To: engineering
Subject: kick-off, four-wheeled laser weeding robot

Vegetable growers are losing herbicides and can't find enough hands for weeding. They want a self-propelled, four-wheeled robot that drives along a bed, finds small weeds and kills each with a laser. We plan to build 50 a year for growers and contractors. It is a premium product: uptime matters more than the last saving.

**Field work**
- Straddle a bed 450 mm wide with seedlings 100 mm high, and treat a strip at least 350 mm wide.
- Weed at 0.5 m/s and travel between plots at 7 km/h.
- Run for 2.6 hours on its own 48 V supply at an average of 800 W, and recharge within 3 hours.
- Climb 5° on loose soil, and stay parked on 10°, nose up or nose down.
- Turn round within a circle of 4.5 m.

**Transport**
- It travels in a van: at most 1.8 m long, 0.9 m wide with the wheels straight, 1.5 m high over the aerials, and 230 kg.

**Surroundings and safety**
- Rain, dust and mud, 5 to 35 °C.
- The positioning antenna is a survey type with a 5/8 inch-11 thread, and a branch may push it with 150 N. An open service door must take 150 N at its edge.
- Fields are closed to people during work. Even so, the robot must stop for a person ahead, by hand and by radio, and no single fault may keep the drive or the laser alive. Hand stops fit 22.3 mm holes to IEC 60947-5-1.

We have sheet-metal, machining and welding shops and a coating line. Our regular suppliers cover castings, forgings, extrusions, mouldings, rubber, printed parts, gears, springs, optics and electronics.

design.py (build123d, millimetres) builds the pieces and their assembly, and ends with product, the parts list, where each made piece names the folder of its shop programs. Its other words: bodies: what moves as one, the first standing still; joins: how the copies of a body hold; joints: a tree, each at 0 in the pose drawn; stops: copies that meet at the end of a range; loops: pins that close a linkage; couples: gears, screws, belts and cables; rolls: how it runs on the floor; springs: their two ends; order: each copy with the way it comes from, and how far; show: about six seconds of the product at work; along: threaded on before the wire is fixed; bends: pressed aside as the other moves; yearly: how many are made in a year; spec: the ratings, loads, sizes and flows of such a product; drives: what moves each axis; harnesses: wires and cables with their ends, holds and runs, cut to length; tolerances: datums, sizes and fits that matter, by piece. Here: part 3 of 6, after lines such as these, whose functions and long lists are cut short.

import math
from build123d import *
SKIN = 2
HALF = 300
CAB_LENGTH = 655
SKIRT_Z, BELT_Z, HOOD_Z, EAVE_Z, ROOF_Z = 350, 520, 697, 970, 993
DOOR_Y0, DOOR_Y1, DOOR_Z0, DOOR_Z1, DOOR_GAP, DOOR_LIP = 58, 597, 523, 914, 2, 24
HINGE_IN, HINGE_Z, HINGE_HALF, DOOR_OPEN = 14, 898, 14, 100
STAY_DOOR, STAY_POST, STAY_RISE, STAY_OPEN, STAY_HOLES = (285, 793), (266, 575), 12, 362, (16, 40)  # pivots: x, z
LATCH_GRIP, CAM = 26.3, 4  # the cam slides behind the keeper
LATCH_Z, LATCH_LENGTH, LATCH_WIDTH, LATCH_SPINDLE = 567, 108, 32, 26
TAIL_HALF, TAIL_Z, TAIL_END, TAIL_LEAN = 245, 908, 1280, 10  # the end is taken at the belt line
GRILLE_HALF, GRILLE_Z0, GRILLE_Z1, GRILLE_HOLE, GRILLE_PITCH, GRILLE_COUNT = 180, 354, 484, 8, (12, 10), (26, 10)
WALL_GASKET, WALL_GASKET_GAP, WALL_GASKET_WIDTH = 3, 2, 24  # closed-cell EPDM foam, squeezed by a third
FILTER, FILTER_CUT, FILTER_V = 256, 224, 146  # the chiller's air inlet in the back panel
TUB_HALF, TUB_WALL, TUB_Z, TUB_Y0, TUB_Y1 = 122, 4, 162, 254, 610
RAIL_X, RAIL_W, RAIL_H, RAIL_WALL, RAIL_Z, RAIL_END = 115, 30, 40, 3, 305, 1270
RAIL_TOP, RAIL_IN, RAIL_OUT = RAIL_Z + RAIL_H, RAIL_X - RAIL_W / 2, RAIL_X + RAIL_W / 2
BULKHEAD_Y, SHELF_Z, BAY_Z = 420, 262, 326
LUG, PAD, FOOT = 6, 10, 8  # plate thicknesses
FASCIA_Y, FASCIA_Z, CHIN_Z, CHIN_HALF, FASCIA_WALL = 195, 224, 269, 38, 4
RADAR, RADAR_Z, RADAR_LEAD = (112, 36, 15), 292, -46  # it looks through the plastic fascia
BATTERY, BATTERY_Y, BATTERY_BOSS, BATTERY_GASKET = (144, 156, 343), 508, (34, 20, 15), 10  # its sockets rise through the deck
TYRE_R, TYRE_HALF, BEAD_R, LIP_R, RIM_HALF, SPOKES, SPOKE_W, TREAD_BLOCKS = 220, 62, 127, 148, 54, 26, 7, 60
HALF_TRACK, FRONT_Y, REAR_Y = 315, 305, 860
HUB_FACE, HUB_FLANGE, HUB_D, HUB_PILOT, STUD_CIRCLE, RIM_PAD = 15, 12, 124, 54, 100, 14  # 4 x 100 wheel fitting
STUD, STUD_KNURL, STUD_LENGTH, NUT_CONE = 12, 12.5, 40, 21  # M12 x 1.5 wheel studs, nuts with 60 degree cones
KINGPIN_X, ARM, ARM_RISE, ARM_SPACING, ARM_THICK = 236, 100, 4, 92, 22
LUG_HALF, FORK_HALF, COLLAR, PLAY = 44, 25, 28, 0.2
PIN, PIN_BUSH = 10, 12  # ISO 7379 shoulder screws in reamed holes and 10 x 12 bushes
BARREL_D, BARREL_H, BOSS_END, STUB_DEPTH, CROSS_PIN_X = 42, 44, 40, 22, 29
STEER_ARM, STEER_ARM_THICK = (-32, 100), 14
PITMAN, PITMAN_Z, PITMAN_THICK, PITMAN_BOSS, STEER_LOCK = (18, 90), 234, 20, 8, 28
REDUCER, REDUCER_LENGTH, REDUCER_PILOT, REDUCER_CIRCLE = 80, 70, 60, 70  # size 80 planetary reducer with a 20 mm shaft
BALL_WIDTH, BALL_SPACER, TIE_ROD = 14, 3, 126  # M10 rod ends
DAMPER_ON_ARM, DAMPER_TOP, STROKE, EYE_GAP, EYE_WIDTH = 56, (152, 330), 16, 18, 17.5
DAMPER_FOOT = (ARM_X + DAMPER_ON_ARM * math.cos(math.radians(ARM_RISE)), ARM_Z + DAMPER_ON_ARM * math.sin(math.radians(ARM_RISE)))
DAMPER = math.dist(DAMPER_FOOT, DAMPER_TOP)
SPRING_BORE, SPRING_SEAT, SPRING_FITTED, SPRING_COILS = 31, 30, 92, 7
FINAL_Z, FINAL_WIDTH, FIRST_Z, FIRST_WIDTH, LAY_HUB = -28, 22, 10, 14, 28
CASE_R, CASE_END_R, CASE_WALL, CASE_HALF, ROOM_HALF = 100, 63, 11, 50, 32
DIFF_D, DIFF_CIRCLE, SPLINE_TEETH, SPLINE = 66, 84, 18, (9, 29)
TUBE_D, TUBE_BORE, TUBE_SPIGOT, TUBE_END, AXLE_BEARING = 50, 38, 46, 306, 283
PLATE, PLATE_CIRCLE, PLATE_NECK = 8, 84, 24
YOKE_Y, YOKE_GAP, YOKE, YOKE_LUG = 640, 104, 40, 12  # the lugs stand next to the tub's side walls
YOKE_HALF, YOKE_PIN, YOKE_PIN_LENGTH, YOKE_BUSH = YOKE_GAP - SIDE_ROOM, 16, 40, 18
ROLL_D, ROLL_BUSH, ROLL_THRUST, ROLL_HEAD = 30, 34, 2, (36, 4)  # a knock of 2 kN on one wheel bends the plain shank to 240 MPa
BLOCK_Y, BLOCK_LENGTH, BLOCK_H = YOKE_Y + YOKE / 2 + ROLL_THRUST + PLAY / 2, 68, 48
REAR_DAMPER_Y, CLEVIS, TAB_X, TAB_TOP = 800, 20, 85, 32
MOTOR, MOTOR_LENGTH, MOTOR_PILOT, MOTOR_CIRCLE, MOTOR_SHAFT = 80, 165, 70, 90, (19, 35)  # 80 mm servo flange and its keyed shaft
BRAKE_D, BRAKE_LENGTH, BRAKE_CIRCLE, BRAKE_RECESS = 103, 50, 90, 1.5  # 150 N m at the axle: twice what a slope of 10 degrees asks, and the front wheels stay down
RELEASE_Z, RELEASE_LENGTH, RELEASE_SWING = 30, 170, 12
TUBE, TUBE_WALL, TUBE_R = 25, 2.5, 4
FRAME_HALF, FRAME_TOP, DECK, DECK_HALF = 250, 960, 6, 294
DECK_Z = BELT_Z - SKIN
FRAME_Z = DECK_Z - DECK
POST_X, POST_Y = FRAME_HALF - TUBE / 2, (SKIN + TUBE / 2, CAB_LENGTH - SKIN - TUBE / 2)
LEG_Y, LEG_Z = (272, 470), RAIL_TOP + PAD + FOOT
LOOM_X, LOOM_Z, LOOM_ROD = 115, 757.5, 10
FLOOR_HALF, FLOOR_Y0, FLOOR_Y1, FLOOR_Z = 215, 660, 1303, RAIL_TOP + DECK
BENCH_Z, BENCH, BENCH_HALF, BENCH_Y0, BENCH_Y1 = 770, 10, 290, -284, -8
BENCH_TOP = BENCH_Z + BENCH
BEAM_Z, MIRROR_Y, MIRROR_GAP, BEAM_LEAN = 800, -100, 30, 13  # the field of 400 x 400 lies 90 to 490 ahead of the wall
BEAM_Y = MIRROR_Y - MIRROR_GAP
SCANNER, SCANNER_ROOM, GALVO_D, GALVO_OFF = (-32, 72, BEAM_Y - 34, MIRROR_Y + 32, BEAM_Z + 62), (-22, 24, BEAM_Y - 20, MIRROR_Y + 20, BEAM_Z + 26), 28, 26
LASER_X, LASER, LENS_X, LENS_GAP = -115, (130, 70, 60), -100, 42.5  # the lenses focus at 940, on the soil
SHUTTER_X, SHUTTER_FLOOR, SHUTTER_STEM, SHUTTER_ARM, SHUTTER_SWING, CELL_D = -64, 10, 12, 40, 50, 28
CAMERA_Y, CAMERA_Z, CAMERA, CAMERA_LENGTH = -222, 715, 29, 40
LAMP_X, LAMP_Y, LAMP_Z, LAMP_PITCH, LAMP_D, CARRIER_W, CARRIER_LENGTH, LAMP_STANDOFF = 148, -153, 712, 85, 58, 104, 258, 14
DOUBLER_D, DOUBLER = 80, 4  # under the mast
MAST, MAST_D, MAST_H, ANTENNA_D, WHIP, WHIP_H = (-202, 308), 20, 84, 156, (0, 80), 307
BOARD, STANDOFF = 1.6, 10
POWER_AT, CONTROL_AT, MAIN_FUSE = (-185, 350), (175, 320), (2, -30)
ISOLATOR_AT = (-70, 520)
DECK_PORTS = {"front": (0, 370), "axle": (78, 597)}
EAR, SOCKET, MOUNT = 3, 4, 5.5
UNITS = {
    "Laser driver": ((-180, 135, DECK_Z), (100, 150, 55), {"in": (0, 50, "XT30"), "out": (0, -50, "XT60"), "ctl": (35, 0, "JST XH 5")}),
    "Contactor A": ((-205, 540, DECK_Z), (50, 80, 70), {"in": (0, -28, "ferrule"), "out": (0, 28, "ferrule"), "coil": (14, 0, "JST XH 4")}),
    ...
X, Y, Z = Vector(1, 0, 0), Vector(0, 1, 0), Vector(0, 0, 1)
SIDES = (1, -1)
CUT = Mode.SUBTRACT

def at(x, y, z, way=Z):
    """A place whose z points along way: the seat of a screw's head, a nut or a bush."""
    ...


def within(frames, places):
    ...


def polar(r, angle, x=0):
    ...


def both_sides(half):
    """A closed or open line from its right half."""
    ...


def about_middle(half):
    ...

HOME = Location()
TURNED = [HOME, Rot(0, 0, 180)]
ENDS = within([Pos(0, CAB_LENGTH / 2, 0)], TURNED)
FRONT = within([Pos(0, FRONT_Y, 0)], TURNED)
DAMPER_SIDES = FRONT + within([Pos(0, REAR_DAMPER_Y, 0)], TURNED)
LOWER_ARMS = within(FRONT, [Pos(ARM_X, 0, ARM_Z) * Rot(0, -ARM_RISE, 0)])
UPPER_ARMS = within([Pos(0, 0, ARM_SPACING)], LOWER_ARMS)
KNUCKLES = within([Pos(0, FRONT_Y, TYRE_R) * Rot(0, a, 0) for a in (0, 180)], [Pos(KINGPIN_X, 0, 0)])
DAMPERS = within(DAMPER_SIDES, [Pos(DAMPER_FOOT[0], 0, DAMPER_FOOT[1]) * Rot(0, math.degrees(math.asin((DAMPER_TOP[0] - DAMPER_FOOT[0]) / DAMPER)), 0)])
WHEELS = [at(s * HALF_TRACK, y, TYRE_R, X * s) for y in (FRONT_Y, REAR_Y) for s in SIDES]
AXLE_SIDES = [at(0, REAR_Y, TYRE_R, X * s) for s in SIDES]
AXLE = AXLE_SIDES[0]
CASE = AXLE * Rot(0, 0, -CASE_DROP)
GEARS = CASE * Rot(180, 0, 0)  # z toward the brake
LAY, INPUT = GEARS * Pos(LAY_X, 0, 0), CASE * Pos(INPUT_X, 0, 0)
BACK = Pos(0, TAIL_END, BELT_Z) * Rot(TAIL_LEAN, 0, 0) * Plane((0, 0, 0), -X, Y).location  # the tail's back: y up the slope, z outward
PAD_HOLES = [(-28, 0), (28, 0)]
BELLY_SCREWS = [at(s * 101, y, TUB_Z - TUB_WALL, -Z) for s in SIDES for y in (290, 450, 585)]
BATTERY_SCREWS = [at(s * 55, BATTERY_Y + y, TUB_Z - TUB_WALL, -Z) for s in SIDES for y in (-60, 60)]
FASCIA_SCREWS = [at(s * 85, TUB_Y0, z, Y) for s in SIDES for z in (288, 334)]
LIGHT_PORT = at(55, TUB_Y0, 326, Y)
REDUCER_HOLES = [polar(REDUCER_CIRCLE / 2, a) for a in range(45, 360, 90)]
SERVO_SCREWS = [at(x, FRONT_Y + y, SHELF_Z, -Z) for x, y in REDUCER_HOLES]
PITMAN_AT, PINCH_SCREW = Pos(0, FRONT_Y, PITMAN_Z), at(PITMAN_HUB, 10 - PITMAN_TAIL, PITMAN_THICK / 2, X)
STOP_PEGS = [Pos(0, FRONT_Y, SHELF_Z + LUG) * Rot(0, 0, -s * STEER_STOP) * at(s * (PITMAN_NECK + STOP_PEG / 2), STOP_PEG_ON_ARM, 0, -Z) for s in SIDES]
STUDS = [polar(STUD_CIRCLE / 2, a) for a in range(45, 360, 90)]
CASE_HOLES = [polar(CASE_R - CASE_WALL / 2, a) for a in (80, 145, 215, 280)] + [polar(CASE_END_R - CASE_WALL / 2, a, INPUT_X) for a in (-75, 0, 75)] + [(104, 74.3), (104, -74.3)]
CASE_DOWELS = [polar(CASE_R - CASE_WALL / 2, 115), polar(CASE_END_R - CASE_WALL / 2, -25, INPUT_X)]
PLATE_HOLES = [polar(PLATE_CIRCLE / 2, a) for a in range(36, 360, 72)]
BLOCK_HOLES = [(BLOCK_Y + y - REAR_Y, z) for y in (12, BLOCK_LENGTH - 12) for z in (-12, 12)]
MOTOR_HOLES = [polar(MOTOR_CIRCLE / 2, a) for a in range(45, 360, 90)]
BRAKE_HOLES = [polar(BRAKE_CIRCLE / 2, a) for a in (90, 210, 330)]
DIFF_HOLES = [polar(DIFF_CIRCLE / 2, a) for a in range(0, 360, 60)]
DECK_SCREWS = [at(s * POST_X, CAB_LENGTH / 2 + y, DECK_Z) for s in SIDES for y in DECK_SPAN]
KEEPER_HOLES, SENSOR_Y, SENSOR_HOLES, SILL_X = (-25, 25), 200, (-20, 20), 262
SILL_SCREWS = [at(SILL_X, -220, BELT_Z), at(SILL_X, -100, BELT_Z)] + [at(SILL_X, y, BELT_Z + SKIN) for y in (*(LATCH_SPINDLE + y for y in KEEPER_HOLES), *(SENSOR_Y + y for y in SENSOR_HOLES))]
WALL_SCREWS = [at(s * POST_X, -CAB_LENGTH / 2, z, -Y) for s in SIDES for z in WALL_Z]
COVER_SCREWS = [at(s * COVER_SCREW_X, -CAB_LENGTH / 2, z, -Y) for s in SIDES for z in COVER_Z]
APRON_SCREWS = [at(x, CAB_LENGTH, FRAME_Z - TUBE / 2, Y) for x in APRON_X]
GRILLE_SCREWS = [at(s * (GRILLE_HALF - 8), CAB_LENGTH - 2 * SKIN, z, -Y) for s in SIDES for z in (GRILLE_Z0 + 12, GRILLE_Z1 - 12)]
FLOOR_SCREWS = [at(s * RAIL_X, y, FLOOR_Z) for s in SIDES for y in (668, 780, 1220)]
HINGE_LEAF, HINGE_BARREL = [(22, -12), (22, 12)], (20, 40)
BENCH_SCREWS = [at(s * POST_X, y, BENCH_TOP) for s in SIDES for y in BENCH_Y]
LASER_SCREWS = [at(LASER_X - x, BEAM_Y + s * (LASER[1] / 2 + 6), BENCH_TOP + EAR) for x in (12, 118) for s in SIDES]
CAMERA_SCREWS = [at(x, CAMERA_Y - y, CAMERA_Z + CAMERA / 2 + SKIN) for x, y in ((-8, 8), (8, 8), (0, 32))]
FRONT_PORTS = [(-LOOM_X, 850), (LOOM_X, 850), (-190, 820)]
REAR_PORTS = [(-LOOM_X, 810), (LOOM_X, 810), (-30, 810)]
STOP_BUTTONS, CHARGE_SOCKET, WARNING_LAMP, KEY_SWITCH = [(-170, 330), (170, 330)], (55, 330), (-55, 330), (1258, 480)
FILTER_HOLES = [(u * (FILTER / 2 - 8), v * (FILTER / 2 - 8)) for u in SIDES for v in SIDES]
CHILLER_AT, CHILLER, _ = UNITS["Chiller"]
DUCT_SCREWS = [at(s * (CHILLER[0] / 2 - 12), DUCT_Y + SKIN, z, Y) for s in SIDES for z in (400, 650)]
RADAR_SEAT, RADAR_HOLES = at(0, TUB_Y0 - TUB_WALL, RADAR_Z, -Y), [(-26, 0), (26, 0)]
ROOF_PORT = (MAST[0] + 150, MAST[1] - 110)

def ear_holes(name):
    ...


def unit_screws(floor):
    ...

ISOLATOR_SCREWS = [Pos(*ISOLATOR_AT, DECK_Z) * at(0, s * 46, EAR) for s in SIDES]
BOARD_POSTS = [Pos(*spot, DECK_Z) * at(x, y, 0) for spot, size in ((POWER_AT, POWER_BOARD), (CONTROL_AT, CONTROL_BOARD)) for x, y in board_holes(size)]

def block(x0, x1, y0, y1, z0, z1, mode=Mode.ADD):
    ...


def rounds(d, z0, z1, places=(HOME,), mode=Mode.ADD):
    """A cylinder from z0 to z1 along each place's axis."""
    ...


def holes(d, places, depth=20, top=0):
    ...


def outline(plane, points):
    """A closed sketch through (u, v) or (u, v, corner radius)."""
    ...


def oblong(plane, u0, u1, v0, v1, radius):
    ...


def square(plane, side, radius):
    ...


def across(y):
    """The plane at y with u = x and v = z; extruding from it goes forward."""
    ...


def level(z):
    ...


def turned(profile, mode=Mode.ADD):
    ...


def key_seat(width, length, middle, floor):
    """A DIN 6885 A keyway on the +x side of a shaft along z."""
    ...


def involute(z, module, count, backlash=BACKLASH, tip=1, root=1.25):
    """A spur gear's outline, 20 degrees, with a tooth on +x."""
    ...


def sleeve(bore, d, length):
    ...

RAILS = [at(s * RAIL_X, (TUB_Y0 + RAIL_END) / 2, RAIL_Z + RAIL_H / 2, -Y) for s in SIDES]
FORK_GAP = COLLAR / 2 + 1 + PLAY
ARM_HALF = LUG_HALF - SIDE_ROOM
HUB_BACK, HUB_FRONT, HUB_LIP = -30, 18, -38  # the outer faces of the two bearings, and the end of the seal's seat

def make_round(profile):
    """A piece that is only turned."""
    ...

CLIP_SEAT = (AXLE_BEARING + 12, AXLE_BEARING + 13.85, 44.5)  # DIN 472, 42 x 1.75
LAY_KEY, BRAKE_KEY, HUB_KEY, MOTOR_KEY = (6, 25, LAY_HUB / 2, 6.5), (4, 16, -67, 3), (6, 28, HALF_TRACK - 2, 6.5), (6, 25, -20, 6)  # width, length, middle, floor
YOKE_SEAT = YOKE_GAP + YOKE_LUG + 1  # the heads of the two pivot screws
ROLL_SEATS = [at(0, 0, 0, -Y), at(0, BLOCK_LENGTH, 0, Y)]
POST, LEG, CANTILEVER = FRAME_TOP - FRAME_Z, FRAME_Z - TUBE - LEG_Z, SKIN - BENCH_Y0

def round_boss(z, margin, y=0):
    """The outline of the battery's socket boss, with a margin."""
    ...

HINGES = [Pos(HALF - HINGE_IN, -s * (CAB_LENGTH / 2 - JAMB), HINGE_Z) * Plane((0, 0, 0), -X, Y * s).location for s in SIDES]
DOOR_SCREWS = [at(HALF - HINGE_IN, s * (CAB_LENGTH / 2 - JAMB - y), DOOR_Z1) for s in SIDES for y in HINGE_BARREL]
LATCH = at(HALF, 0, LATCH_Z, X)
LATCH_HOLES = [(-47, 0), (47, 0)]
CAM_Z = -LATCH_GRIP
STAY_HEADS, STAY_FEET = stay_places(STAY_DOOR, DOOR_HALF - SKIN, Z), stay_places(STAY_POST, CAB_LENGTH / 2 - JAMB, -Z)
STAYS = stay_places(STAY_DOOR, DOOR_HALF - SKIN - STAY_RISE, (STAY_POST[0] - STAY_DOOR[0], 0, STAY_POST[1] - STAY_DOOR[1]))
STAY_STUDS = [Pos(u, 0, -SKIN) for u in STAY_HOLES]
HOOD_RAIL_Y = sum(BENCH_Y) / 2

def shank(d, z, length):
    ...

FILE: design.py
def make_tie_mount():
    """The cable lies along x, on a bridge."""
    with BuildPart() as mount:
        extrude(oblong(Plane.XY, -9.5, 9.5, -9.5, 9.5, 2), 1.5)
        block(-6, 6, -3.5, 3.5, 0, MOUNT)
        block(-3, 3, -4, 4, 1.5, MOUNT - 1.5, CUT)
    return mount.part


BEAD = [(BEAD_R, 35), (131, 37), (141, 47), (LIP_R, 49)]


def make_tyre():
    shoulder = [(TYRE_R + 1, 29), (TYRE_R - 5, 29), (TYRE_R - 9, 48), (TYRE_R - 24, TYRE_HALF + 3), (TYRE_R + 1, TYRE_HALF + 3)]
    middle = [(TYRE_R + 1, 8), (TYRE_R - 4, 8), (TYRE_R - 4, 24), (TYRE_R + 1, 24)]
    with BuildPart() as tyre:
        turned(about_middle([(205, 46, 10), (174, 56, 25), (BEAD_R + 4, 26), (BEAD_R, 26), *BEAD, (LIP_R + 3, 55), (178, TYRE_HALF + 2, 70), (TYRE_R - 4, 53, 16), (TYRE_R, 18, 100)]))
        for z in (-23, 0, 23):
            turned([(TYRE_R - 6, z - 2), (TYRE_R + 1, z - 3), (TYRE_R + 1, z + 3), (TYRE_R - 6, z + 2)], CUT)
        for s in SIDES:  # the rib that guards the rim
            turned([(158, s * 56), (159, s * 59.5), (162, s * 60), (164, s * 58)])
        with BuildPart(mode=Mode.PRIVATE) as sipes:
            for s in SIDES:
                for section, width, slant in ((shoulder, 3, 12), (middle, 1.2, 25)):
                    extrude(outline(Plane.XZ.rotated((slant, 0, 0)), [(r, s * z) for r, z in section]), width / 2, both=True)
        with PolarLocations(0, TREAD_BLOCKS):
            add(sipes.part, mode=CUT)
    return tyre.part


def make_rim():
    lip = [*BEAD, (LIP_R, RIM_HALF, 2), (140, RIM_HALF, 3), (135, 47), (124, 39, 5), (121, 22)]
    with BuildPart() as rim:
        turned([*lip, (116, 20), (116, 0), (121, -6), *((p[0], -p[1], *p[2:]) for p in reversed(lip))])
        turned([(HUB_PILOT / 2 + 0.1, HUB_FACE), (HUB_D / 2, HUB_FACE), (HUB_D / 2, 24), (42, 33), (HUB_PILOT / 2 + 0.1, 33)])
        with BuildPart(mode=Mode.PRIVATE) as spoke:
            extrude(outline(Plane.XZ, [(36, 32), (90, 43, 45), (119, 17), (119, 4), (86, 24, 30), (60, 18), (36, 18)]), SPOKE_W / 2, both=True)
        with PolarLocations(0, SPOKES):
            add(spoke.part)
        rounds(28, HUB_FACE + RIM_PAD, RIM_HALF, STUDS, CUT)
        rounds(27, HUB_FACE, HUB_FACE + RIM_PAD, STUDS)
        with Locations(*[(*p, HUB_FACE + RIM_PAD) for p in STUDS]):
            CounterSinkHole(6.75, NUT_CONE / 2, RIM_PAD, 60)
        rounds(8, 0, 26, [Rot(0, 0, 180 / SPOKES) * Pos(123, 0, 28) * Rot(0, -55, 0)])  # valve
    return rim.part


def make_hub_cap():
    r = HUB_PILOT / 2 + 0.1
    return make_round([(0, 56), (22, 56, 6), (28.5, 36), (28.5, 33), (r, 33), (r, 24), (r - 2, 24), (r - 2, 36), (19.5, 54, 4), (0, 54)])


def eye(place, d, width, ball):
    """An eye with a spherical seat; its bolt runs along y."""
    rounds(d, -width / 2, width / 2, [place * Rot(90, 0, 0)])
    with Locations(place):
        Sphere(ball / 2 + 0.03, rotation=(90, 0, 0), mode=CUT)


def make_ball(d, width, neck=0):
    with BuildPart() as ball:
        Sphere(d / 2, rotation=(90, 0, 0))
        if neck:
            Cylinder(neck / 2, width, rotation=(90, 0, 0))
        Box(d, width, d, mode=Mode.INTERSECT)
        Cylinder(PIN / 2, width, rotation=(90, 0, 0), mode=CUT)
    return ball.part


def make_rod_end():
    with BuildPart() as body:
        turned([(0, -11), *shank(10, -11, 37)])
        eye(HOME, 28, 10.5, 19.05)
    return body.part


PISTON_Z = 84


def make_damper_body():
    with BuildPart() as body:
        turned([(5.05, PISTON_Z - STROKE - 10), (13.5, PISTON_Z - STROKE - 10), (13.5, 105), (14, 105), (14, DAMPER - 28), (6, DAMPER - 26), (5, DAMPER - 9), (0, DAMPER - 9), (0, PISTON_Z + 8 + STROKE), (11, PISTON_Z + 8 + STROKE), (11, PISTON_Z - STROKE), (5.05, PISTON_Z - STROKE)])
        eye(Pos(0, 0, DAMPER), 22, 11, 16)
    return body.part


def make_damper_rod():
    with BuildPart() as rod:
        turned([(0, 9), (5, 9), (6, 22), (22, SPRING_SEAT - 3), (22, SPRING_SEAT), (15, SPRING_SEAT), (15, SPRING_SEAT + 4), (5, SPRING_SEAT + 4), (5, PISTON_Z), (10.95, PISTON_Z), (10.95, PISTON_Z + 8), (0, PISTON_Z + 8)])
        eye(HOME, 22, 11, 16)
    return rod.part


def make_spring_collar():
    with BuildPart() as collar:
        turned(sleeve(28, 44, 7))
        holes(5, [polar(22, a) for a in range(0, 360, 60)], top=7)
    return collar.part


def make_differential():
    with BuildPart() as case:
        end = [(10.5, 45), (15, 45), (15, ROOM_HALF), (19, ROOM_HALF), (19, 30), (DIFF_D / 2 - 0.02, 30)]
        flange = FINAL_Z + FINAL_WIDTH
        turned([*end, (DIFF_D / 2 - 0.02, flange + 7), (50, flange + 7), (50, flange), (DIFF_D / 2 - 0.02, flange), *((r, -z) for r, z in reversed(end))])
        for s in SIDES:
            rounds(34.1, s * 7.9, s * 28.1, mode=CUT)
        holes(6.4, DIFF_HOLES, 7, flange + 7)
    return case.part


def make_side_gear():
    with BuildPart() as gear:
        rounds(34, 8, 28)
        extrude(involute(8, 1, SPLINE_TEETH, -0.06, 1.15, 0.7), 20, mode=CUT)
    return gear.part


def servo_body(side, z0, z1, corner):
    half = side / 2
    extrude(outline(level(z0), both_sides([(half - corner, -half), (half, corner - half), (half, half - corner), (half - corner, half)])), z1 - z0)


MOTOR_SOCKETS = {"motor": (-MOTOR / 2 - SOCKET, 8, 30), "enc": (-MOTOR / 2 - SOCKET, 8, 60)}


def make_traction_motor():
    with BuildPart() as motor:
        servo_body(MOTOR, 0, 8, 3)
        servo_body(MOTOR, 8, MOTOR_LENGTH - 25, 25)
        rounds(70, MOTOR_LENGTH - 25, MOTOR_LENGTH)  # encoder
        rounds(MOTOR_PILOT - 0.04, 0, -3)
        for x, y, z in MOTOR_SOCKETS.values():
            block(x, 0, y - 7, y + 7, z - 14, z + 14)
        rounds(MOTOR_SHAFT[0] + 0.1, -3, 30, mode=CUT)
        rounds(44.1, 30, 120, mode=CUT)
        holes(6.6, MOTOR_HOLES, 8, 8)
    return motor.part


def make_traction_rotor():
    with BuildPart() as rotor:
        turned([(0, 31), (MOTOR_SHAFT[0] / 2 - 0.01, 31), (MOTOR_SHAFT[0] / 2 - 0.01, 1 - MOTOR_SHAFT[1]), (MOTOR_SHAFT[0] / 2 - 1, -MOTOR_SHAFT[1]), (0, -MOTOR_SHAFT[1])])
        rounds(44, 30.1, 119.9)
        key_seat(*MOTOR_KEY)
    return rotor.part


RELEASE_PIVOTS = [at(0, s * BRAKE_D / 2, RELEASE_Z, Y * s) for s in SIDES]


def make_brake():
    with BuildPart() as brake:
        turned([(15.5, 0), (BRAKE_D / 2, 0), (BRAKE_D / 2, BRAKE_LENGTH - 1), (BRAKE_D / 2 - 1, BRAKE_LENGTH), (0, BRAKE_LENGTH), (0, 36), (15.5, 36), (15.5, 14.2), (38.5, 14.2), (38.5, 6.9), (15.5, 6.9)])
        holes(5.5, BRAKE_HOLES, BRAKE_LENGTH, BRAKE_LENGTH)
        holes(6.1, RELEASE_PIVOTS, 3.1)
    return brake.part


def make_release_lever():
    """A stirrup round the brake, with a handle that is reached from behind, under the tail."""
    r = BRAKE_D / 2 + 4
    with BuildPart() as lever:
        turned([(r, RELEASE_Z - 5), (r + 3, RELEASE_Z - 5), (r + 3, RELEASE_Z + 5), (r, RELEASE_Z + 5)])
        block(-6, -BRAKE_D, -BRAKE_D, BRAKE_D, 0, BRAKE_LENGTH, CUT)
        rounds(6, -3, 6, RELEASE_PIVOTS)
        rounds(8, r + 1, RELEASE_LENGTH, [at(0, 0, RELEASE_Z, X)])
        rounds(16, RELEASE_LENGTH - 40, RELEASE_LENGTH, [at(0, 0, RELEASE_Z, X)])
    return lever.part


def make_brake_disc():
    with BuildPart() as disc:
        turned([(5.5, 7), (38, 7), (38, 14), (15, 14), (15, 27), (5.5, 27)])
        block(0, 7.3, -2, 2, 7, 27, CUT)
    return disc.part


SERVO_Z, SERVO_LENGTH, SERVO_DRIVER = SHELF_Z + LUG, 185, REDUCER_LENGTH + 40
PITMAN_END = PITMAN_Z - PITMAN_BOSS
SERVO_KEY = (6, 25, (PITMAN_END + PITMAN_Z + PITMAN_THICK) / 2 - SERVO_Z, 6.5)


def make_steering_servo():
    with BuildPart() as servo:
        rounds(REDUCER_PILOT - 0.05, -3, 0)
        rounds(REDUCER, 0, REDUCER_LENGTH)
        servo_body(60, REDUCER_LENGTH, SERVO_LENGTH, 8)
        block(-26, 26, 29, 62, REDUCER_LENGTH, SERVO_DRIVER)  # driver, with its sockets on top
        rounds(25.1, -3, 10, mode=CUT)
        rounds(40.1, 10, 20, mode=CUT)
        rounds(6, 0, 12, REDUCER_HOLES, CUT)
    return servo.part


def make_steering_shaft():
    top, tip = PITMAN_Z + PITMAN_THICK - SERVO_Z, PITMAN_END + 0.5 - SERVO_Z
    with BuildPart() as shaft:
        turned([(0, 19.9), (20, 19.9), (20, 10.1), (12.5, 10.1), (12.5, top), (9.995, top), (9.995, tip + 0.5), (9.5, tip), (3, tip), (3, tip + 16), (0, tip + 16)])
        key_seat(*SERVO_KEY)
    return shaft.part


def make_battery():
    width, length, height = BATTERY
    with BuildPart() as battery:
        extrude(oblong(Plane.XY, -width / 2, width / 2, -length / 2, length / 2, 8), height)
        extrude(round_boss(height, 0), BATTERY_BOSS[2])
        holes(6, within([Pos(0, -BATTERY_Y, -TUB_Z)], BATTERY_SCREWS), 16)
    return battery.part


def make_unit(name, fins=True):
    """A cased unit with two mounting ears, cooling ribs along its sides and sockets on top."""
    _, (width, length, height), sockets = UNITS[name]
    with BuildPart() as unit:
        extrude(oblong(Plane.XY, -width / 2, width / 2, -length / 2, length / 2, 4), height)
        extrude(oblong(Plane.XY, -width / 2, width / 2, -length / 2 - 12, length / 2 + 12, 4), EAR)
        for z in range(8, height - 5, 6) if fins else ():
            for s in SIDES:
                block(s * width / 2, s * (width / 2 - 4), -length, length, z, z + 3, CUT)
        for x, y, _ in sockets.values():
            block(x - 9, x + 9, y - 7, y + 7, height, height + SOCKET)
        holes(4.5, ear_holes(name), top=EAR)
    return unit.part


def make_chiller():
    _, length, height = CHILLER
    case = make_unit("Chiller", fins=False)
    with BuildPart() as chiller:
        add(case)
        for s in SIDES:  # air goes in at the back and leaves at the front
            with BuildSketch(Plane(at(0, s * length / 2, height / 2, Y * s))), GridLocations(130, 20, 2, 14):
                Rectangle(115, 10)
            extrude(amount=-4, mode=CUT)
        block(-20, 20, length / 2 - 4, length / 2 + 36, 200, 240)  # the tank's filler, reached through the filter's frame
        rounds(30, 240, 256, [(0, length / 2 + 19)])
        holes(4, within([Pos(*CHILLER_AT).inverse()], DUCT_SCREWS), 12)
    return chiller.part


def make_air_filter():
    """Its louvre and mat come off without tools; they are drawn in one with the frame"""
    with BuildPart() as grille:
        extrude(square(Plane.XY, FILTER, 6), EAR)
        extrude(square(level(-12), FILTER_CUT - 1, 4), 22)
        with BuildSketch(level(-12)), GridLocations(106, 15, 2, 14):
            Rectangle(102, 11)
        extrude(amount=22, mode=CUT)
        holes(4.5, FILTER_HOLES, top=EAR)
    return grille.part


def knob_seat(top, travel=0):
    """The room for a knob's captive stem."""
    rounds(8.1, top, top - 3, mode=CUT)
    rounds(11.1, top - 3, top - 6.1 - travel, mode=CUT)


def knob_stem(top, rise):
    turned([(0, top - 6), (5.5, top - 6), (5.5, top - 3), (4, top - 3), (4, top + rise), (0, top + rise)])


def make_isolator():
    with BuildPart() as body:
        extrude(oblong(Plane.XY, -28, 28, -40, 40, 6), 50)
        extrude(oblong(Plane.XY, -28, 28, -52, 52, 6), EAR)
        holes(4.5, [(0, -46), (0, 46)], top=EAR)
        knob_seat(50)
    return body.part


def make_isolator_knob():
    with BuildPart() as knob:
        knob_stem(50, 1)
        rounds(36, 50.1, 56)
        extrude(oblong(level(56), -17, 17, -5, 5, 3), 14)
    return knob.part


def make_stop_button():
    with BuildPart() as body:
        turned([(0, 11), (14.75, 11, 1.2), (14.75, 0), (11, 0), (11, -13), (10.5, -13), (10.5, -47), (0, -47)])
        knob_seat(11, 4.9)
    return body.part


def make_stop_mushroom():
    with BuildPart() as head:
        knob_stem(11, 10)
        turned([(0, 20), (20, 20, 1.5), (20, 39, 9.5), (0, 39)])
    return head.part


def make_key_switch():
    with BuildPart() as body:
        turned([(0, 3), (9.5, 3, 1), (9.5, 0), (8, 0), (8, -12), (7.5, -12), (7.5, -30), (0, -30)])
        knob_seat(3)
    return body.part


def make_switch_key():
    with BuildPart() as key:
        knob_stem(3, 2)
        extrude(oblong(across(1.2), -7, 7, 4, 18, 4), 2.4)
    return key.part


def make_charge_socket():
    return make_round([(0, 12), (12, 12, 2), (12, 3), (15, 3), (15, 0), (11, 0), (11, -13), (10, -13), (10, -24), (0, -24)])


def make_warning_lamp():
    return make_round([(0, 14), (14.5, 14, 4), (14.5, 0), (11, 0), (11, -13), (10, -13), (10, -38), (0, -38)])


def make_radar():
    width, height, depth = RADAR
    with BuildPart() as radar:
        extrude(oblong(Plane.XY, -width / 2, width / 2, -height / 2, height / 2, 5), depth)
        rounds(12, -8, 0, [(RADAR_LEAD, 0)])  # cable gland
        holes(4.5, RADAR_HOLES, top=depth)
    return radar.part


def make_door_tag():
    with BuildPart() as tag:
        extrude(oblong(Plane.XY, 0, 13, -13, 13, 2), 9)
    return tag.part


def make_door_sensor():
    with BuildPart() as sensor:
        block(-7, 7, -26, 26, 0, SKIN)
        extrude(oblong(Plane.XY, -7, 12, -14, 14, 2), 14)
        holes(4.5, [(0, y) for y in SENSOR_HOLES], top=SKIN)
    return sensor.part


def make_hinge_leaf():
    with BuildPart() as leaf:
        extrude(oblong(Plane.XY, -5.5, 29, -18, 18, 4), 3)
        turned([(0, 3), (4, 3), (4, 28), (5, 28), (5, 32), (4, 32), (4, 44), (0, 44)])
        holes(4.5, HINGE_LEAF, top=3)
    return leaf.part


def make_hinge_barrel():
    with BuildPart() as barrel:
        extrude(oblong(level(12), -9, 9, -HINGE_HALF, HINGE_HALF, 3), 36)
        rounds(8.06, 12, 45, mode=CUT)
        rounds(10.1, 27.9, 32.1, mode=CUT)
        holes(4, [at(0, s * HINGE_HALF, z, Y * s) for s in SIDES for z in HINGE_BARREL], 8.5)
    return barrel.part


STAY_SHUT, STAY_PISTON = math.dist(STAY_DOOR, STAY_POST), (20, 28)


def make_stay_bracket(rise):
    with BuildPart() as bracket:
        extrude(oblong(Plane.XY, -9, STAY_HOLES[1] + 7, -7, 7, 4), SKIN)
        turned([(0, 0), (5, 0), (5, rise - 3.1), (3, rise - 3.1), (3, rise + 3.1), (5, rise + 3.1), (5, rise + 4.5), (0, rise + 4.5)])
        holes(4.5, [(u, 0) for u in STAY_HOLES], top=SKIN)
    return bracket.part


def stay_eye(x):
    rounds(14, -3, 3, [(x, 0)])
    rounds(6.1, -3, 3, [(x, 0)], CUT)


def make_stay_tube():
    lengthwise = [at(0, 0, 0, X)]
    with BuildPart() as tube:
        rounds(12, 6, 190, lengthwise)
        rounds(7.1, STAY_PISTON[0], 190, lengthwise, CUT)
        rounds(9.1, STAY_PISTON[0] - 3, STAY_PISTON[1] + STAY_OPEN - STAY_SHUT, lengthwise, CUT)
        stay_eye(0)
    return tube.part


def make_stay_rod():
    lengthwise = [at(0, 0, 0, X)]
    with BuildPart() as rod:
        rounds(7, STAY_PISTON[0], STAY_SHUT - 5.5, lengthwise)
        rounds(9, *STAY_PISTON, lengthwise)
        stay_eye(STAY_SHUT)
    return rod.part


def make_latch():
    with BuildPart() as latch:
        extrude(oblong(Plane.XY, -LATCH_LENGTH / 2, LATCH_LENGTH / 2, -LATCH_WIDTH / 2, LATCH_WIDTH / 2, 4), 7)
        chamfer(latch.edges().group_by(Axis.Z)[-1], 1.5)
        extrude(oblong(Plane.XY, -40, 40, -11, 11, 3), -20)
        holes(16, [(-36, 0)], 3, 7)  # push button
        rounds(12, 4, 7, [(-36, 0)])
        holes(12.1, [(LATCH_SPINDLE, 0)], 30, 7)
        rounds(4, 0, 6.5, LATCH_HOLES, CUT)
    return latch.part


def make_latch_handle():
    with BuildPart() as handle:
        extrude(oblong(level(7.1), -50, 12, -9, 9, 6), 3)
        rounds(12, CAM_Z, 8)
        rounds(16, -20.1, -22)
        block(-4, 4, -4, 4, CAM_Z, CAM_Z - CAM + PLAY)
        rounds(4, CAM_Z - CAM, CAM_Z + 9, mode=CUT)
    return handle.part


def make_gnss_antenna():
    r = ANTENNA_D / 2
    with BuildPart() as antenna:
        turned([(0, 20), (7.94, 20), (7.94, 0), (24, 0, 4), (34, 10, 10), (r - 14, 28), (r - 2, 30), (r, 33, 2), (r, 40, 3), (r - 8, 44), (r - 28, 60, 70), (0, 62)])
        rounds(12, -2, 24, [(46, 0)])  # TNC socket with its elbow
        rounds(10, 0, 16, [at(46, 0, 3, X)])
    return antenna.part


def make_whip_aerial():
    return make_round([(0, -14), (5, -14), (5, 0), (14, 0), (14, 6), (5, 26), (1.3, 36), (1.3, 150), (3, 152), (3, 182), (1.3, 184), (1.3, WHIP_H - 8), (2.2, WHIP_H - 8), (2.2, WHIP_H), (0, WHIP_H)])


def make_roof_feedthrough():
    with BuildPart() as feed:
        turned([(0, -14), (5, -14), (5, 0), (9, 0), (9, 3), (6, 3), (6, 20), (0, 20)])
        rounds(10, 0, 14, [at(0, 0, 14, -Y)])
    return feed.part


def make_led_bar():
    with BuildPart() as bar:
        block(-106, 106, 0, 10, -7, 7)
    return bar.part


LASER_PORTS = {"power": -25, "flow": -68, "back": -92}


def make_laser():
    length, width, height = LASER
    with BuildPart() as laser:
        extrude(oblong(Plane.XY, -length, 0, -width / 2, width / 2, 4), height)
        extrude(oblong(Plane.XY, -length, 0, -width / 2 - 12, width / 2 + 12, 4), EAR)
        rounds(14, 0, SOCKET, [at(x, width / 2, 36, Y) for x in LASER_PORTS.values()])
        holes(16, [at(0, 0, BEAM_Z - BENCH_TOP, X)], 10)
        holes(4.5, within([Pos(-LASER_X, -BEAM_Y, -BENCH_TOP)], LASER_SCREWS))
    return laser.part


def make_galvo(seat):
    """The mirror's middle is the origin."""
    r = GALVO_D / 2 - 0.02
    return make_round([(2.55, GALVO_OFF), (r - 1, GALVO_OFF), (r, GALVO_OFF + 1), (r, seat), (17, seat), (17, seat + 20, 2), (0, seat + 20), (0, 58.1), (5.1, 58.1), (5.1, 31.9), (2.55, 31.9)])


def make_galvo_mirror(width, length):
    with BuildPart() as rotor:
        turned([(0, length / 2 - 3), (2.5, length / 2 - 3), (2.5, 32), (5, 32), (5, 58), (0, 58)])  # shaft and magnet
        extrude(oblong(across(1), -width / 2, width / 2, -length / 2, length / 2, 5), 2)
    return rotor.part


def make_solenoid():
    with BuildPart() as body:
        low = BENCH_TOP - BEAM_Z
        extrude(oblong(Plane.XY, -17, 17, low, 17, 3), -32)
        block(0, 29, low, low + EAR, 0, -32)
        holes(4.5, [at(23, low + EAR, -z, Y) for z in (8, 24)])
        knob_seat(0)
    return body.part


def make_solenoid_shaft():
    with BuildPart() as shaft:
        knob_stem(0, SHUTTER_STEM)
        block(-2.5, 2.5, -2.5, 2.5, SHUTTER_STEM, SHUTTER_STEM + SKIN - PLAY)
        holes(3, [HOME], 8, SHUTTER_STEM + SKIN)
    return shaft.part


def make_o_ring(bore, cord):
    with BuildPart() as ring:
        Torus((bore + cord) / 2, cord / 2)
    return ring.part


def make_camera():
    with BuildPart() as camera:
        extrude(oblong(across(0), -CAMERA / 2, CAMERA / 2, -CAMERA / 2, CAMERA / 2, 2), CAMERA_LENGTH)
        holes(3, within([Pos(0, -CAMERA_Y, -CAMERA_Z)], CAMERA_SCREWS), 7)
        holes(25.4, [at(0, 0, 0, Y)], 5)  # C-mount
    return camera.part


def make_camera_lens():
    return make_round([(0, -4), (12.7, -4), (12.7, 0), (14, 0), (14, 4), (17, 5), (17, 13), (15.5, 13), (15.5, 17), (17, 17), (17, 27), (15.5, 27), (15.5, 30), (17.5, 31), (17.5, 38), (14, 38), (13, 35), (0, 36)])


def make_disc(d, thickness):
    with BuildPart() as disc:
        rounds(d, 0, thickness)
    return disc.part


# Where the copies stand

SERVO = Pos(0, FRONT_Y, SERVO_Z)
CROSS_MEMBER = at(0, RAIL_END - 20, RAIL_Z + RAIL_H / 2, X)
ARM_BUSHES = [at(0, s * ARM_HALF, 0, Y * s) for s in SIDES] + [at(ARM, s * FORK_GAP, 0, -Y * s) for s in SIDES]
FOOT_EYES, TOP_EYES = ([(d * Pos(0, 0, z)).position for d in DAMPERS] for z in (0, DAMPER))
INNER_PIVOTS = [arm.position for arm in LOWER_ARMS + UPPER_ARMS]
OUTER_PIVOTS = [(arm * Pos(ARM, 0, 0)).position for arm in LOWER_ARMS + UPPER_ARMS] + FOOT_EYES[:2]
BALL_OFF = BALL_SPACER + BALL_WIDTH / 2
TIE_ENDS = [(Vector(s * PITMAN[0], FRONT_Y + PITMAN[1], PITMAN_Z - BALL_OFF), Vector(s * (KINGPIN_X + STEER_ARM[0]), FRONT_Y + STEER_ARM[1], TYRE_R + STEER_ARM_THICK / 2 + BALL_OFF)) for s in SIDES]
ROD_ENDS = [Plane(p, Z.cross(p - q), p - q).location for a, b in TIE_ENDS for p, q in ((a, b), (b, a))]
BALL_SEATS = [at(*(p + Z * s * BALL_WIDTH / 2), Z * s) for ends in TIE_ENDS for p, s in zip(ends, (-1, 1))]
WHEEL_BEARINGS = within(WHEELS[:2], [at(0, 0, HUB_BACK + 12, -Z), Pos(0, 0, HUB_FRONT - 12)]) + within(AXLE_SIDES, [Pos(0, 0, AXLE_BEARING)])
AXLE_ENDS = within(WHEELS[:2], [Pos(0, 0, HUB_FRONT)]) + within(WHEELS[2:], [Pos(0, 0, HUB_FACE)]) + [at(0, BLOCK_Y + BLOCK_LENGTH + ROLL_THRUST + PLAY / 2, TYRE_R, Y)]
CASE_SEATS = [at(0, 0, s * ROOM_HALF, Z * s) for s in SIDES]
MOTOR_FACE, BRAKE_FACE = INPUT * at(0, 0, CASE_HALF), INPUT * at(0, 0, BRAKE_RECESS - CASE_HALF, -Z)
ISOLATOR = Pos(*ISOLATOR_AT, DECK_Z)
SENSORS = within(ENDS, [Pos(SILL_X, SENSOR_Y, BELT_Z)])
LEAF_SCREWS = within(within(ENDS, HINGES), [Pos(*p, 3) for p in HINGE_LEAF])
SPINDLES = within(ENDS, [LATCH * Pos(LATCH_SPINDLE, 0, 0)])
STAY_SEATS = within(ENDS, STAY_HEADS) + within(ENDS, STAY_FEET)

RIVET_NUTS = [  # the tubes, the screws that go into them, and the thickness that these hold
    (["Chassis rail-1", "Chassis rail-2"], FLOOR_SCREWS, DECK), (["Deck tube-1", "Deck tube-2"], DECK_SCREWS, DECK), (["Cantilever-1", "Cantilever-2"], BENCH_SCREWS, BENCH),
    ([f"Post-{n}" for n in range(1, 5)], within(ENDS, WALL_SCREWS), SKIN), (["Cross tube-2"], APRON_SCREWS, SKIN),
]
UNDER_MAST = at(*MAST, ROOF_Z - SKIN, -Z)
ANTENNA = Pos(*MAST, ROOF_Z + MAST_H) * Rot(0, 0, -30)
STOPS = [BACK * Pos(*p) for p in STOP_BUTTONS]
KEY = at(-TAIL_HALF, *KEY_SWITCH, -X)
BEAM = at(LASER_X, BEAM_Y, BEAM_Z, X)
SOLENOID = at(SHUTTER_X, BEAM_Y + SHUTTER_ARM, BEAM_Z, X)
SHUTTER = SOLENOID * Rot(0, 0, 180)  # shut by its spring
LAMPS = [Pos(s * LAMP_X, LAMP_Y, LAMP_Z) for s in SIDES]
CHILLER_TOP = FLOOR_Z + CHILLER[2]
MOUNTS = {  # cable tie bases: the cable and what carries it
    ("axle", "Long tube-1"): Plane((RAIL_X - TUBE / 2, DECK_PORTS["axle"][1] + 3, FRAME_Z - TUBE / 2), Z, -X).location,
    ("arm", "Trailing plate-1"): Plane((CASE_HALF + PLATE / 2, REAR_Y - 130, TYRE_R + PLATE_NECK), Y, Z).location,
    ("coils", "Tie tube-3"): Plane((-20, POST_Y[1] - TUBE / 2, LOOM_Z), X, -Y).location,
    ("laser", "Tie tube-1"): Plane((-150, POST_Y[0] + TUBE / 2, LOOM_Z), Z, Y).location,
    ("camera", "Tie tube-1"): Plane((-85, POST_Y[0] + TUBE / 2, LOOM_Z), Z, Y).location,
    ("stop loop", "Chiller-1"): Plane((LOOM_X, 920, CHILLER_TOP), Y, Z).location,
    ("charging", "Chiller-1"): Plane((-70, 960, CHILLER_TOP), Y, Z).location,
    ("left button", "Chiller-1"): Plane((LOOM_X, 1050, CHILLER_TOP), Y, Z).location,
    ("right button", "Chiller-1"): Plane((-LOOM_X, 1110, CHILLER_TOP), X, Z).location,
    ("plate", "Rear plate-1"): Plane((72, TUB_Y1 + TUB_WALL, BAY_Z - 10), Z, Y).location,  # holds the axle's loom off the plate's edge
}


def pivots(points, y):
    """Seats for heads (y below 0) or nuts on pins that run along y."""
    return [at(p.X, p.Y + y, p.Z, Y * math.copysign(1, y)) for p in points]


def diamond(pair, z, way):
    return Plane((*pair[1], z), Vector(*pair[1]) - Vector(*pair[0]), way).location


def behind(screws, grip=2 * SKIN):
    return within(screws, [at(0, 0, -grip, -Z)])


PLACES = {
    "Tub": [HOME],
    "Front plate": [HOME],
    "Rear plate": [HOME],
    "Bulkhead": [HOME],
    "Servo shelf": [HOME],
    "Steering stop": STOP_PEGS,
    "Chassis rail": RAILS,
    "Cross member": [CROSS_MEMBER],
    "Tow eye": [CROSS_MEMBER * Pos(RAIL_W / 2, -RAIL_H / 2)],
    "Wishbone lug": within(FRONT, [Pos(0, s * (LUG_HALF + LUG / 2), 0) for s in SIDES]),
    "Damper lug": within(DAMPER_SIDES, [Pos(0, s * (EYE_GAP + LUG) / 2, 0) for s in SIDES]),
    "Yoke lug": [at(s * YOKE_GAP, YOKE_Y, TYRE_R, X * s) for s in SIDES],
    "Mounting pad": [Pos(s * RAIL_X, y, RAIL_TOP) for s in SIDES for y in LEG_Y],
    "Belly plate": [HOME],
    "Belly nut": behind(BELLY_SCREWS, 2 * TUB_WALL),
    "Belly screw": BELLY_SCREWS,
    "Battery": [Pos(0, BATTERY_Y, TUB_Z)],
    "Battery screw": BATTERY_SCREWS,
    "Battery gasket": [Pos(0, BATTERY_Y, TUB_Z + BATTERY[2])],
    "Fascia": [HOME],
    "Light lens": [HOME],
    "Daytime light": [Pos(0, FASCIA_Y + 1.5 * FASCIA_WALL, 319.5)],
    "Fascia screw": FASCIA_SCREWS,
    "Light grommet": [LIGHT_PORT],
    "Safety radar": [RADAR_SEAT],
    "Radar screw": [RADAR_SEAT * Pos(*p, RADAR[2]) for p in RADAR_HOLES],
    "Steering servo": [SERVO],
    "Steering servo output": [SERVO * Rot(0, 0, 90)],
    "Servo screw": SERVO_SCREWS,
    "Pitman key": [SERVO * Rot(0, 0, 90)],
    "Pitman arm": [PITMAN_AT],
    "Pitman washer": [at(0, FRONT_Y, PITMAN_END, -Z)],
    "Pitman screw, thread lock": [at(0, FRONT_Y, PITMAN_END - 1.5, -Z)],
    "Pinch screw, thread lock": [PITMAN_AT * PINCH_SCREW],
    "Lower wishbone": LOWER_ARMS,
    "Upper wishbone": UPPER_ARMS,
    "Pivot bush": within(LOWER_ARMS + UPPER_ARMS, ARM_BUSHES),
    "Pivot shim": [at(p.X, p.Y + s * LUG_HALF, p.Z, -Y * s) for p in INNER_PIVOTS for s in SIDES],
    "Inner pivot screw": pivots(INNER_PIVOTS, -LUG_HALF - LUG),
    "Outer pivot screw": pivots(OUTER_PIVOTS, -FORK_HALF),
    "Damper screw": pivots(TOP_EYES, -EYE_GAP / 2 - LUG) + pivots(FOOT_EYES[2:], EYE_GAP / 2 - 30),
    "Yoke screw, thread lock": [at(s * YOKE_SEAT, YOKE_Y, TYRE_R, X * s) for s in SIDES],
    "Yoke bush": [at(s * YOKE_GAP, YOKE_Y, TYRE_R, -X * s) for s in SIDES],
    "Yoke shim": [at(s * YOKE_HALF, YOKE_Y, TYRE_R, X * s) for s in SIDES],
    "Pivot nut": pivots(INNER_PIVOTS, LUG_HALF + LUG) + pivots(OUTER_PIVOTS, FORK_HALF) + pivots(TOP_EYES, EYE_GAP / 2 + LUG),
    "Kingpin": KNUCKLES,
    "Kingpin collar": within(KNUCKLES, [at(0, 0, -s * ARM_SPACING / 2, Z * s) for s in SIDES]),
    "Knuckle": KNUCKLES,
    "Flanged bush": within(KNUCKLES, [at(0, 0, s * BARREL_H / 2, Z * s) for s in SIDES]),
    "Stub axle": within(KNUCKLES, [at(BOSS_END, 0, 0, X)]),
    "Spring pin": within(KNUCKLES, [Pos(CROSS_PIN_X, 0, -20)]),
    "Front hub": WHEELS[:2],
    "Hub spacer": within(WHEELS[:2], [Pos(0, 0, HUB_BACK + 12)]),
    "Hub seal": within(WHEELS[:2], [at(0, 0, HUB_LIP + 7, -Z)]),
    "Wheel bearing inner ring": WHEEL_BEARINGS,
    "Wheel bearing outer ring": WHEEL_BEARINGS,
    "Axle washer": AXLE_ENDS[:4],
    "Axle nut": within(AXLE_ENDS, [Pos(0, 0, 3)]),
    "Tie rod": [Plane((a + b) / 2, z_dir=b - a).location for a, b in TIE_ENDS],
    "Rod end": ROD_ENDS,
    "Rod end ball": [Pos(p) * Rot(90, 0, 0) for ends in TIE_ENDS for p in ends],
    "Jam nut": [Plane((a + b) / 2, z_dir=(a - b) * s).offset(TIE_ROD / 2).location for a, b in TIE_ENDS for s in SIDES],
    "Rod end spacer": within(BALL_SEATS, [Pos(0, 0, -BALL_WIDTH - BALL_SPACER)]) + BALL_SEATS,
    "Rod end screw, thread lock": within(BALL_SEATS, [Pos(0, 0, BALL_SPACER)]),
    "Damper body": DAMPERS,
    "Damper rod": DAMPERS,
    "Damper ball": within(DAMPERS, [HOME, Pos(0, 0, DAMPER)]),
    "Front coil spring": within(DAMPERS[:2], [Pos(0, 0, SPRING_SEAT)]),
    "Rear coil spring": within(DAMPERS[2:], [Pos(0, 0, SPRING_SEAT)]),
    "Spring collar": within(DAMPERS, [Pos(0, 0, SPRING_SEAT + SPRING_FITTED)]),
    "Motor case": [CASE],
    "Brake case": [CASE],
    "Case dowel": [CASE * Pos(*CASE_DOWELS[0], -7)],
    "Case diamond pin": [CASE * diamond(CASE_DOWELS, 0, -Z)],
    "Case screw": [CASE * at(*p, -CASE_HALF, -Z) for p in CASE_HOLES],
    "Input shaft": [INPUT],
    "Input bearing inner ring": [INPUT * CASE_SEATS[1]],
    "Input bearing outer ring": [INPUT * CASE_SEATS[1]],
    "Quill bearing inner ring": [INPUT * CASE_SEATS[0]],
    "Quill bearing outer ring": [INPUT * CASE_SEATS[0]],
    "Input seal": [BRAKE_FACE * Pos(0, 0, -7)],
    "Layshaft": [LAY],
    "Lay wheel": [LAY],
    "Lay key": [LAY],
    "Lay spacer": [LAY * Pos(0, 0, LAY_HUB)],
    "Lay bearing inner ring": within([LAY], CASE_SEATS),
    "Lay bearing outer ring": within([LAY], CASE_SEATS),
    "Differential case": [GEARS],
    "Side gear": AXLE_SIDES,
    "Final wheel": [GEARS],
    "Final wheel screw, thread lock": [GEARS * Pos(*p, FINAL_Z + FINAL_WIDTH + 7) for p in DIFF_HOLES],
    "Differential bearing inner ring": within([GEARS], CASE_SEATS),
    "Differential bearing outer ring": within([GEARS], CASE_SEATS),
    "Traction motor": [MOTOR_FACE],
    "Traction motor rotor": [MOTOR_FACE],
    "Motor key": [MOTOR_FACE],
    "Motor screw": [MOTOR_FACE * Pos(*p, 8) for p in MOTOR_HOLES],
    "Parking brake": [BRAKE_FACE],
    "Brake disc": [BRAKE_FACE],
    "Brake release lever": [BRAKE_FACE],
    "Brake key": [INPUT],
    "Brake screw": [BRAKE_FACE * Pos(*p, BRAKE_LENGTH) for p in BRAKE_HOLES],
    "Axle tube": AXLE_SIDES,
    "Trailing plate": within(AXLE_SIDES, [Pos(0, 0, CASE_HALF)]),
    "Damper clevis": [AXLE * Pos(0, 0, s * DAMPER_FOOT[0]) for s in SIDES],
    "Tie tab": [AXLE * Pos(0, 0, s * TAB_X) for s in SIDES],
    "Plate screw, thread lock": within(AXLE_SIDES, [Pos(*p, CASE_HALF + PLATE) for p in PLATE_HOLES + BLOCK_HOLES]),
    "Swing yoke": [Pos(0, YOKE_Y, TYRE_R)],
    "Roll pin": [at(0, YOKE_Y + YOKE / 2, TYRE_R, Y)],
    "Roll block": [Pos(0, BLOCK_Y, TYRE_R)],
    "Roll bush": within([Pos(0, BLOCK_Y, TYRE_R)], ROLL_SEATS),
    "Roll washer": AXLE_ENDS[4:],
    "Half shaft": AXLE_SIDES,
    "Bore circlip": within(AXLE_SIDES, [Pos(0, 0, CLIP_SEAT[0])]),
    "Axle seal": within(AXLE_SIDES, [Pos(0, 0, TUBE_END - 8)]),
    "Hub key": AXLE_SIDES,
    "Rear hub": WHEELS[2:],
    "Wheel stud": within(WHEELS, [at(*p, HUB_FACE - HUB_FLANGE, -Z) for p in STUDS]),
    "Rim": WHEELS,
    "Tyre": WHEELS,
    "Wheel nut": within(WHEELS, [Pos(*p, HUB_FACE + RIM_PAD) for p in STUDS]),
    "Hub cap": WHEELS,
    "Frame foot": [Pos(s * RAIL_X, y, RAIL_TOP + PAD) for s in SIDES for y in LEG_Y],
    "Frame screw": [Pos(s * RAIL_X + x, y, LEG_Z) for s in SIDES for y in LEG_Y for x, _ in PAD_HOLES],
    "Frame pillar": [Pos(s * RAIL_X, y, LEG_Z + LEG / 2) for s in SIDES for y in LEG_Y],
    "Long tube": [at(s * x, CAB_LENGTH / 2, z - TUBE / 2, Y) for x, z in ((RAIL_X, FRAME_Z), (POST_X, FRAME_TOP)) for s in SIDES],
    "Cross tube": within(ENDS, [Plane((0, POST_Y[0] - CAB_LENGTH / 2, FRAME_Z - TUBE / 2), Z, X).location]),
    "Deck tube": [at(s * POST_X, CAB_LENGTH / 2, FRAME_Z - TUBE / 2, -Y) for s in SIDES],
    "Post": within(ENDS, [Pos(s * POST_X, POST_Y[0] - CAB_LENGTH / 2, FRAME_Z + POST / 2) * TURNED[1] for s in SIDES]),
    "Tie tube": [at(0, y, z, -X) for y in POST_Y for z in (LOOM_Z, FRAME_TOP - TUBE / 2)],
    "Cantilever": [at(s * POST_X, SKIN - CANTILEVER / 2, BENCH_Z - TUBE / 2, -Y) for s in SIDES],
    "Loom bar": [at(s * LOOM_X, CAB_LENGTH / 2, LOOM_Z, Y) for s in SIDES],
    "Rivet nut": [screw * Pos(0, 0, -grip) for _, screws, grip in RIVET_NUTS for screw in screws],
    "Deck": [HOME],
    "Deck screw": DECK_SCREWS,
    "Deck grommet": [Pos(*p, DECK_Z) for p in DECK_PORTS.values()],
    "Deck seal": ENDS,
    "Tail floor": [HOME],
    "Floor screw": FLOOR_SCREWS,
    "Chiller": [Pos(*UNITS["Chiller"][0])],
    "Air duct": [HOME],
    "Duct screw": DUCT_SCREWS,
    "Laser driver": [Pos(*UNITS["Laser driver"][0])],
    "Contactor A": [Pos(*UNITS["Contactor A"][0])],
    "Contactor B": [Pos(*UNITS["Contactor B"][0])],
    "24 V converter": [Pos(*UNITS["24 V converter"][0])],
    "12 V converter": [Pos(*UNITS["12 V converter"][0])],
    "Scanner converter": [Pos(*UNITS["Scanner converter"][0])],
    "Vision computer": [Pos(*UNITS["Vision computer"][0])],
    "RTK receiver": [Pos(*UNITS["RTK receiver"][0])],
    "Radio receiver": [Pos(*UNITS["Radio receiver"][0])],
    "Tilt switch": [Pos(*UNITS["Tilt switch"][0])],
    "Braking resistor": [Pos(*UNITS["Braking resistor"][0])],
    "Traction driver": [Pos(*UNITS["Traction driver"][0])],
    "Scanner driver": [Pos(*UNITS["Scanner driver"][0])],
    "Isolator": [ISOLATOR],
    "Isolator knob": [ISOLATOR],
    "Unit screw": unit_screws(DECK_Z) + ISOLATOR_SCREWS + unit_screws(FLOOR_Z),
    "Tie mount": list(MOUNTS.values()),
    "Board standoff": BOARD_POSTS,
    "Power board": [Pos(*POWER_AT, DECK_Z + STANDOFF)],
    "Control board": [Pos(*CONTROL_AT, DECK_Z + STANDOFF)],
    "Board screw": within(BOARD_POSTS, [Pos(0, 0, STANDOFF + BOARD)]),
    "Left skirt": [HOME],
    "Right skirt": [HOME],
    "Front skirt": [HOME],
    "Door keeper": within(ENDS, [Pos(0, LATCH_SPINDLE, 0)]),
    "Door sensor": SENSORS,
    "Door tag": within(ENDS, [Pos(HALF - DOOR_LIP + 2, SENSOR_Y, DOOR_Z0 + SKIN)]),
    "Sill screw": within(ENDS, SILL_SCREWS),
    "Apron": [HOME],
    "Grille": [at(0, CAB_LENGTH - SKIN, (GRILLE_Z0 + GRILLE_Z1) / 2, -Y)],
    "Grille nut": behind(GRILLE_SCREWS),
    "Grille screw": GRILLE_SCREWS,
    "Front wall": ENDS[:1],
    "Rear wall": ENDS[1:],
    "Wall screw": within(ENDS, WALL_SCREWS) + APRON_SCREWS,
    "Wall grommet": [at(x, 0, z, -Y) for x, z in FRONT_PORTS] + [at(x, CAB_LENGTH, z, Y) for x, z in REAR_PORTS],
    "Wall gasket": ENDS,
    "Cabinet cover": [HOME],
    "Door post A": within(ENDS, [Pos(0, -CAB_LENGTH / 2, 0)]),
    "Door post B": within(ENDS, [Pos(0, CAB_LENGTH / 2, 0)]),
    "Cover nut": behind(within(ENDS, COVER_SCREWS), 2 * SKIN + WALL_GASKET_GAP),
    "Cover screw": within(ENDS, COVER_SCREWS),
    "Door": ENDS,
    "Door seal": ENDS,
    "Sill seal": ENDS,
    "Hinge leaf": within(ENDS, HINGES),
    "Hinge barrel": within(ENDS, HINGES),
    "Door screw": within(ENDS, DOOR_SCREWS),
    "Hinge nut": behind(LEAF_SCREWS, 3 + SKIN),
    "Hinge screw": LEAF_SCREWS,
    "Stay head": STAY_SEATS[:4],
    "Stay tube": within(ENDS, STAYS),
    "Stay rod": within(ENDS, STAYS),
    "Stay foot": STAY_SEATS[4:],
    "Stay stud": within(STAY_SEATS, STAY_STUDS),
    "Stay nut": within(STAY_SEATS, [Pos(u, 0, SKIN) for u in STAY_HOLES]),
    "Latch": within(ENDS, [LATCH]),
    "Latch handle": SPINDLES,
    "Latch cam": within(SPINDLES, [Pos(0, 0, CAM_Z)]),
    "Cam screw": within(SPINDLES, [at(0, 0, CAM_Z - CAM - 1, -Z)]),
    "Cam washer": within(SPINDLES, [at(0, 0, CAM_Z - CAM, -Z)]),
    "Latch screw": within(ENDS, [LATCH * at(*p, -SKIN, -Z) for p in LATCH_HOLES]),
    "Antenna mast": [Pos(*MAST, ROOF_Z)],
    "Mast doubler": [UNDER_MAST],
    "Mast sealing washer": [UNDER_MAST * Pos(0, 0, DOUBLER)],
    "Mast screw": [UNDER_MAST * Pos(0, 0, DOUBLER + 1)],
    "GNSS antenna": [ANTENNA],
    "Whip aerial": [Pos(*WHIP, ROOF_Z)],
    "Roof feed-through": [Pos(*ROOF_PORT, ROOF_Z) * TURNED[1]],
    "Aerial nut": [at(*p, ROOF_Z - SKIN, -Z) for p in (WHIP, ROOF_PORT)],
    "Hood": [HOME],
    "Hood seal": [HOME],
    "Nose": [HOME],
    "Hood rail": within([Pos(0, HOOD_RAIL_Y, 0)], TURNED),
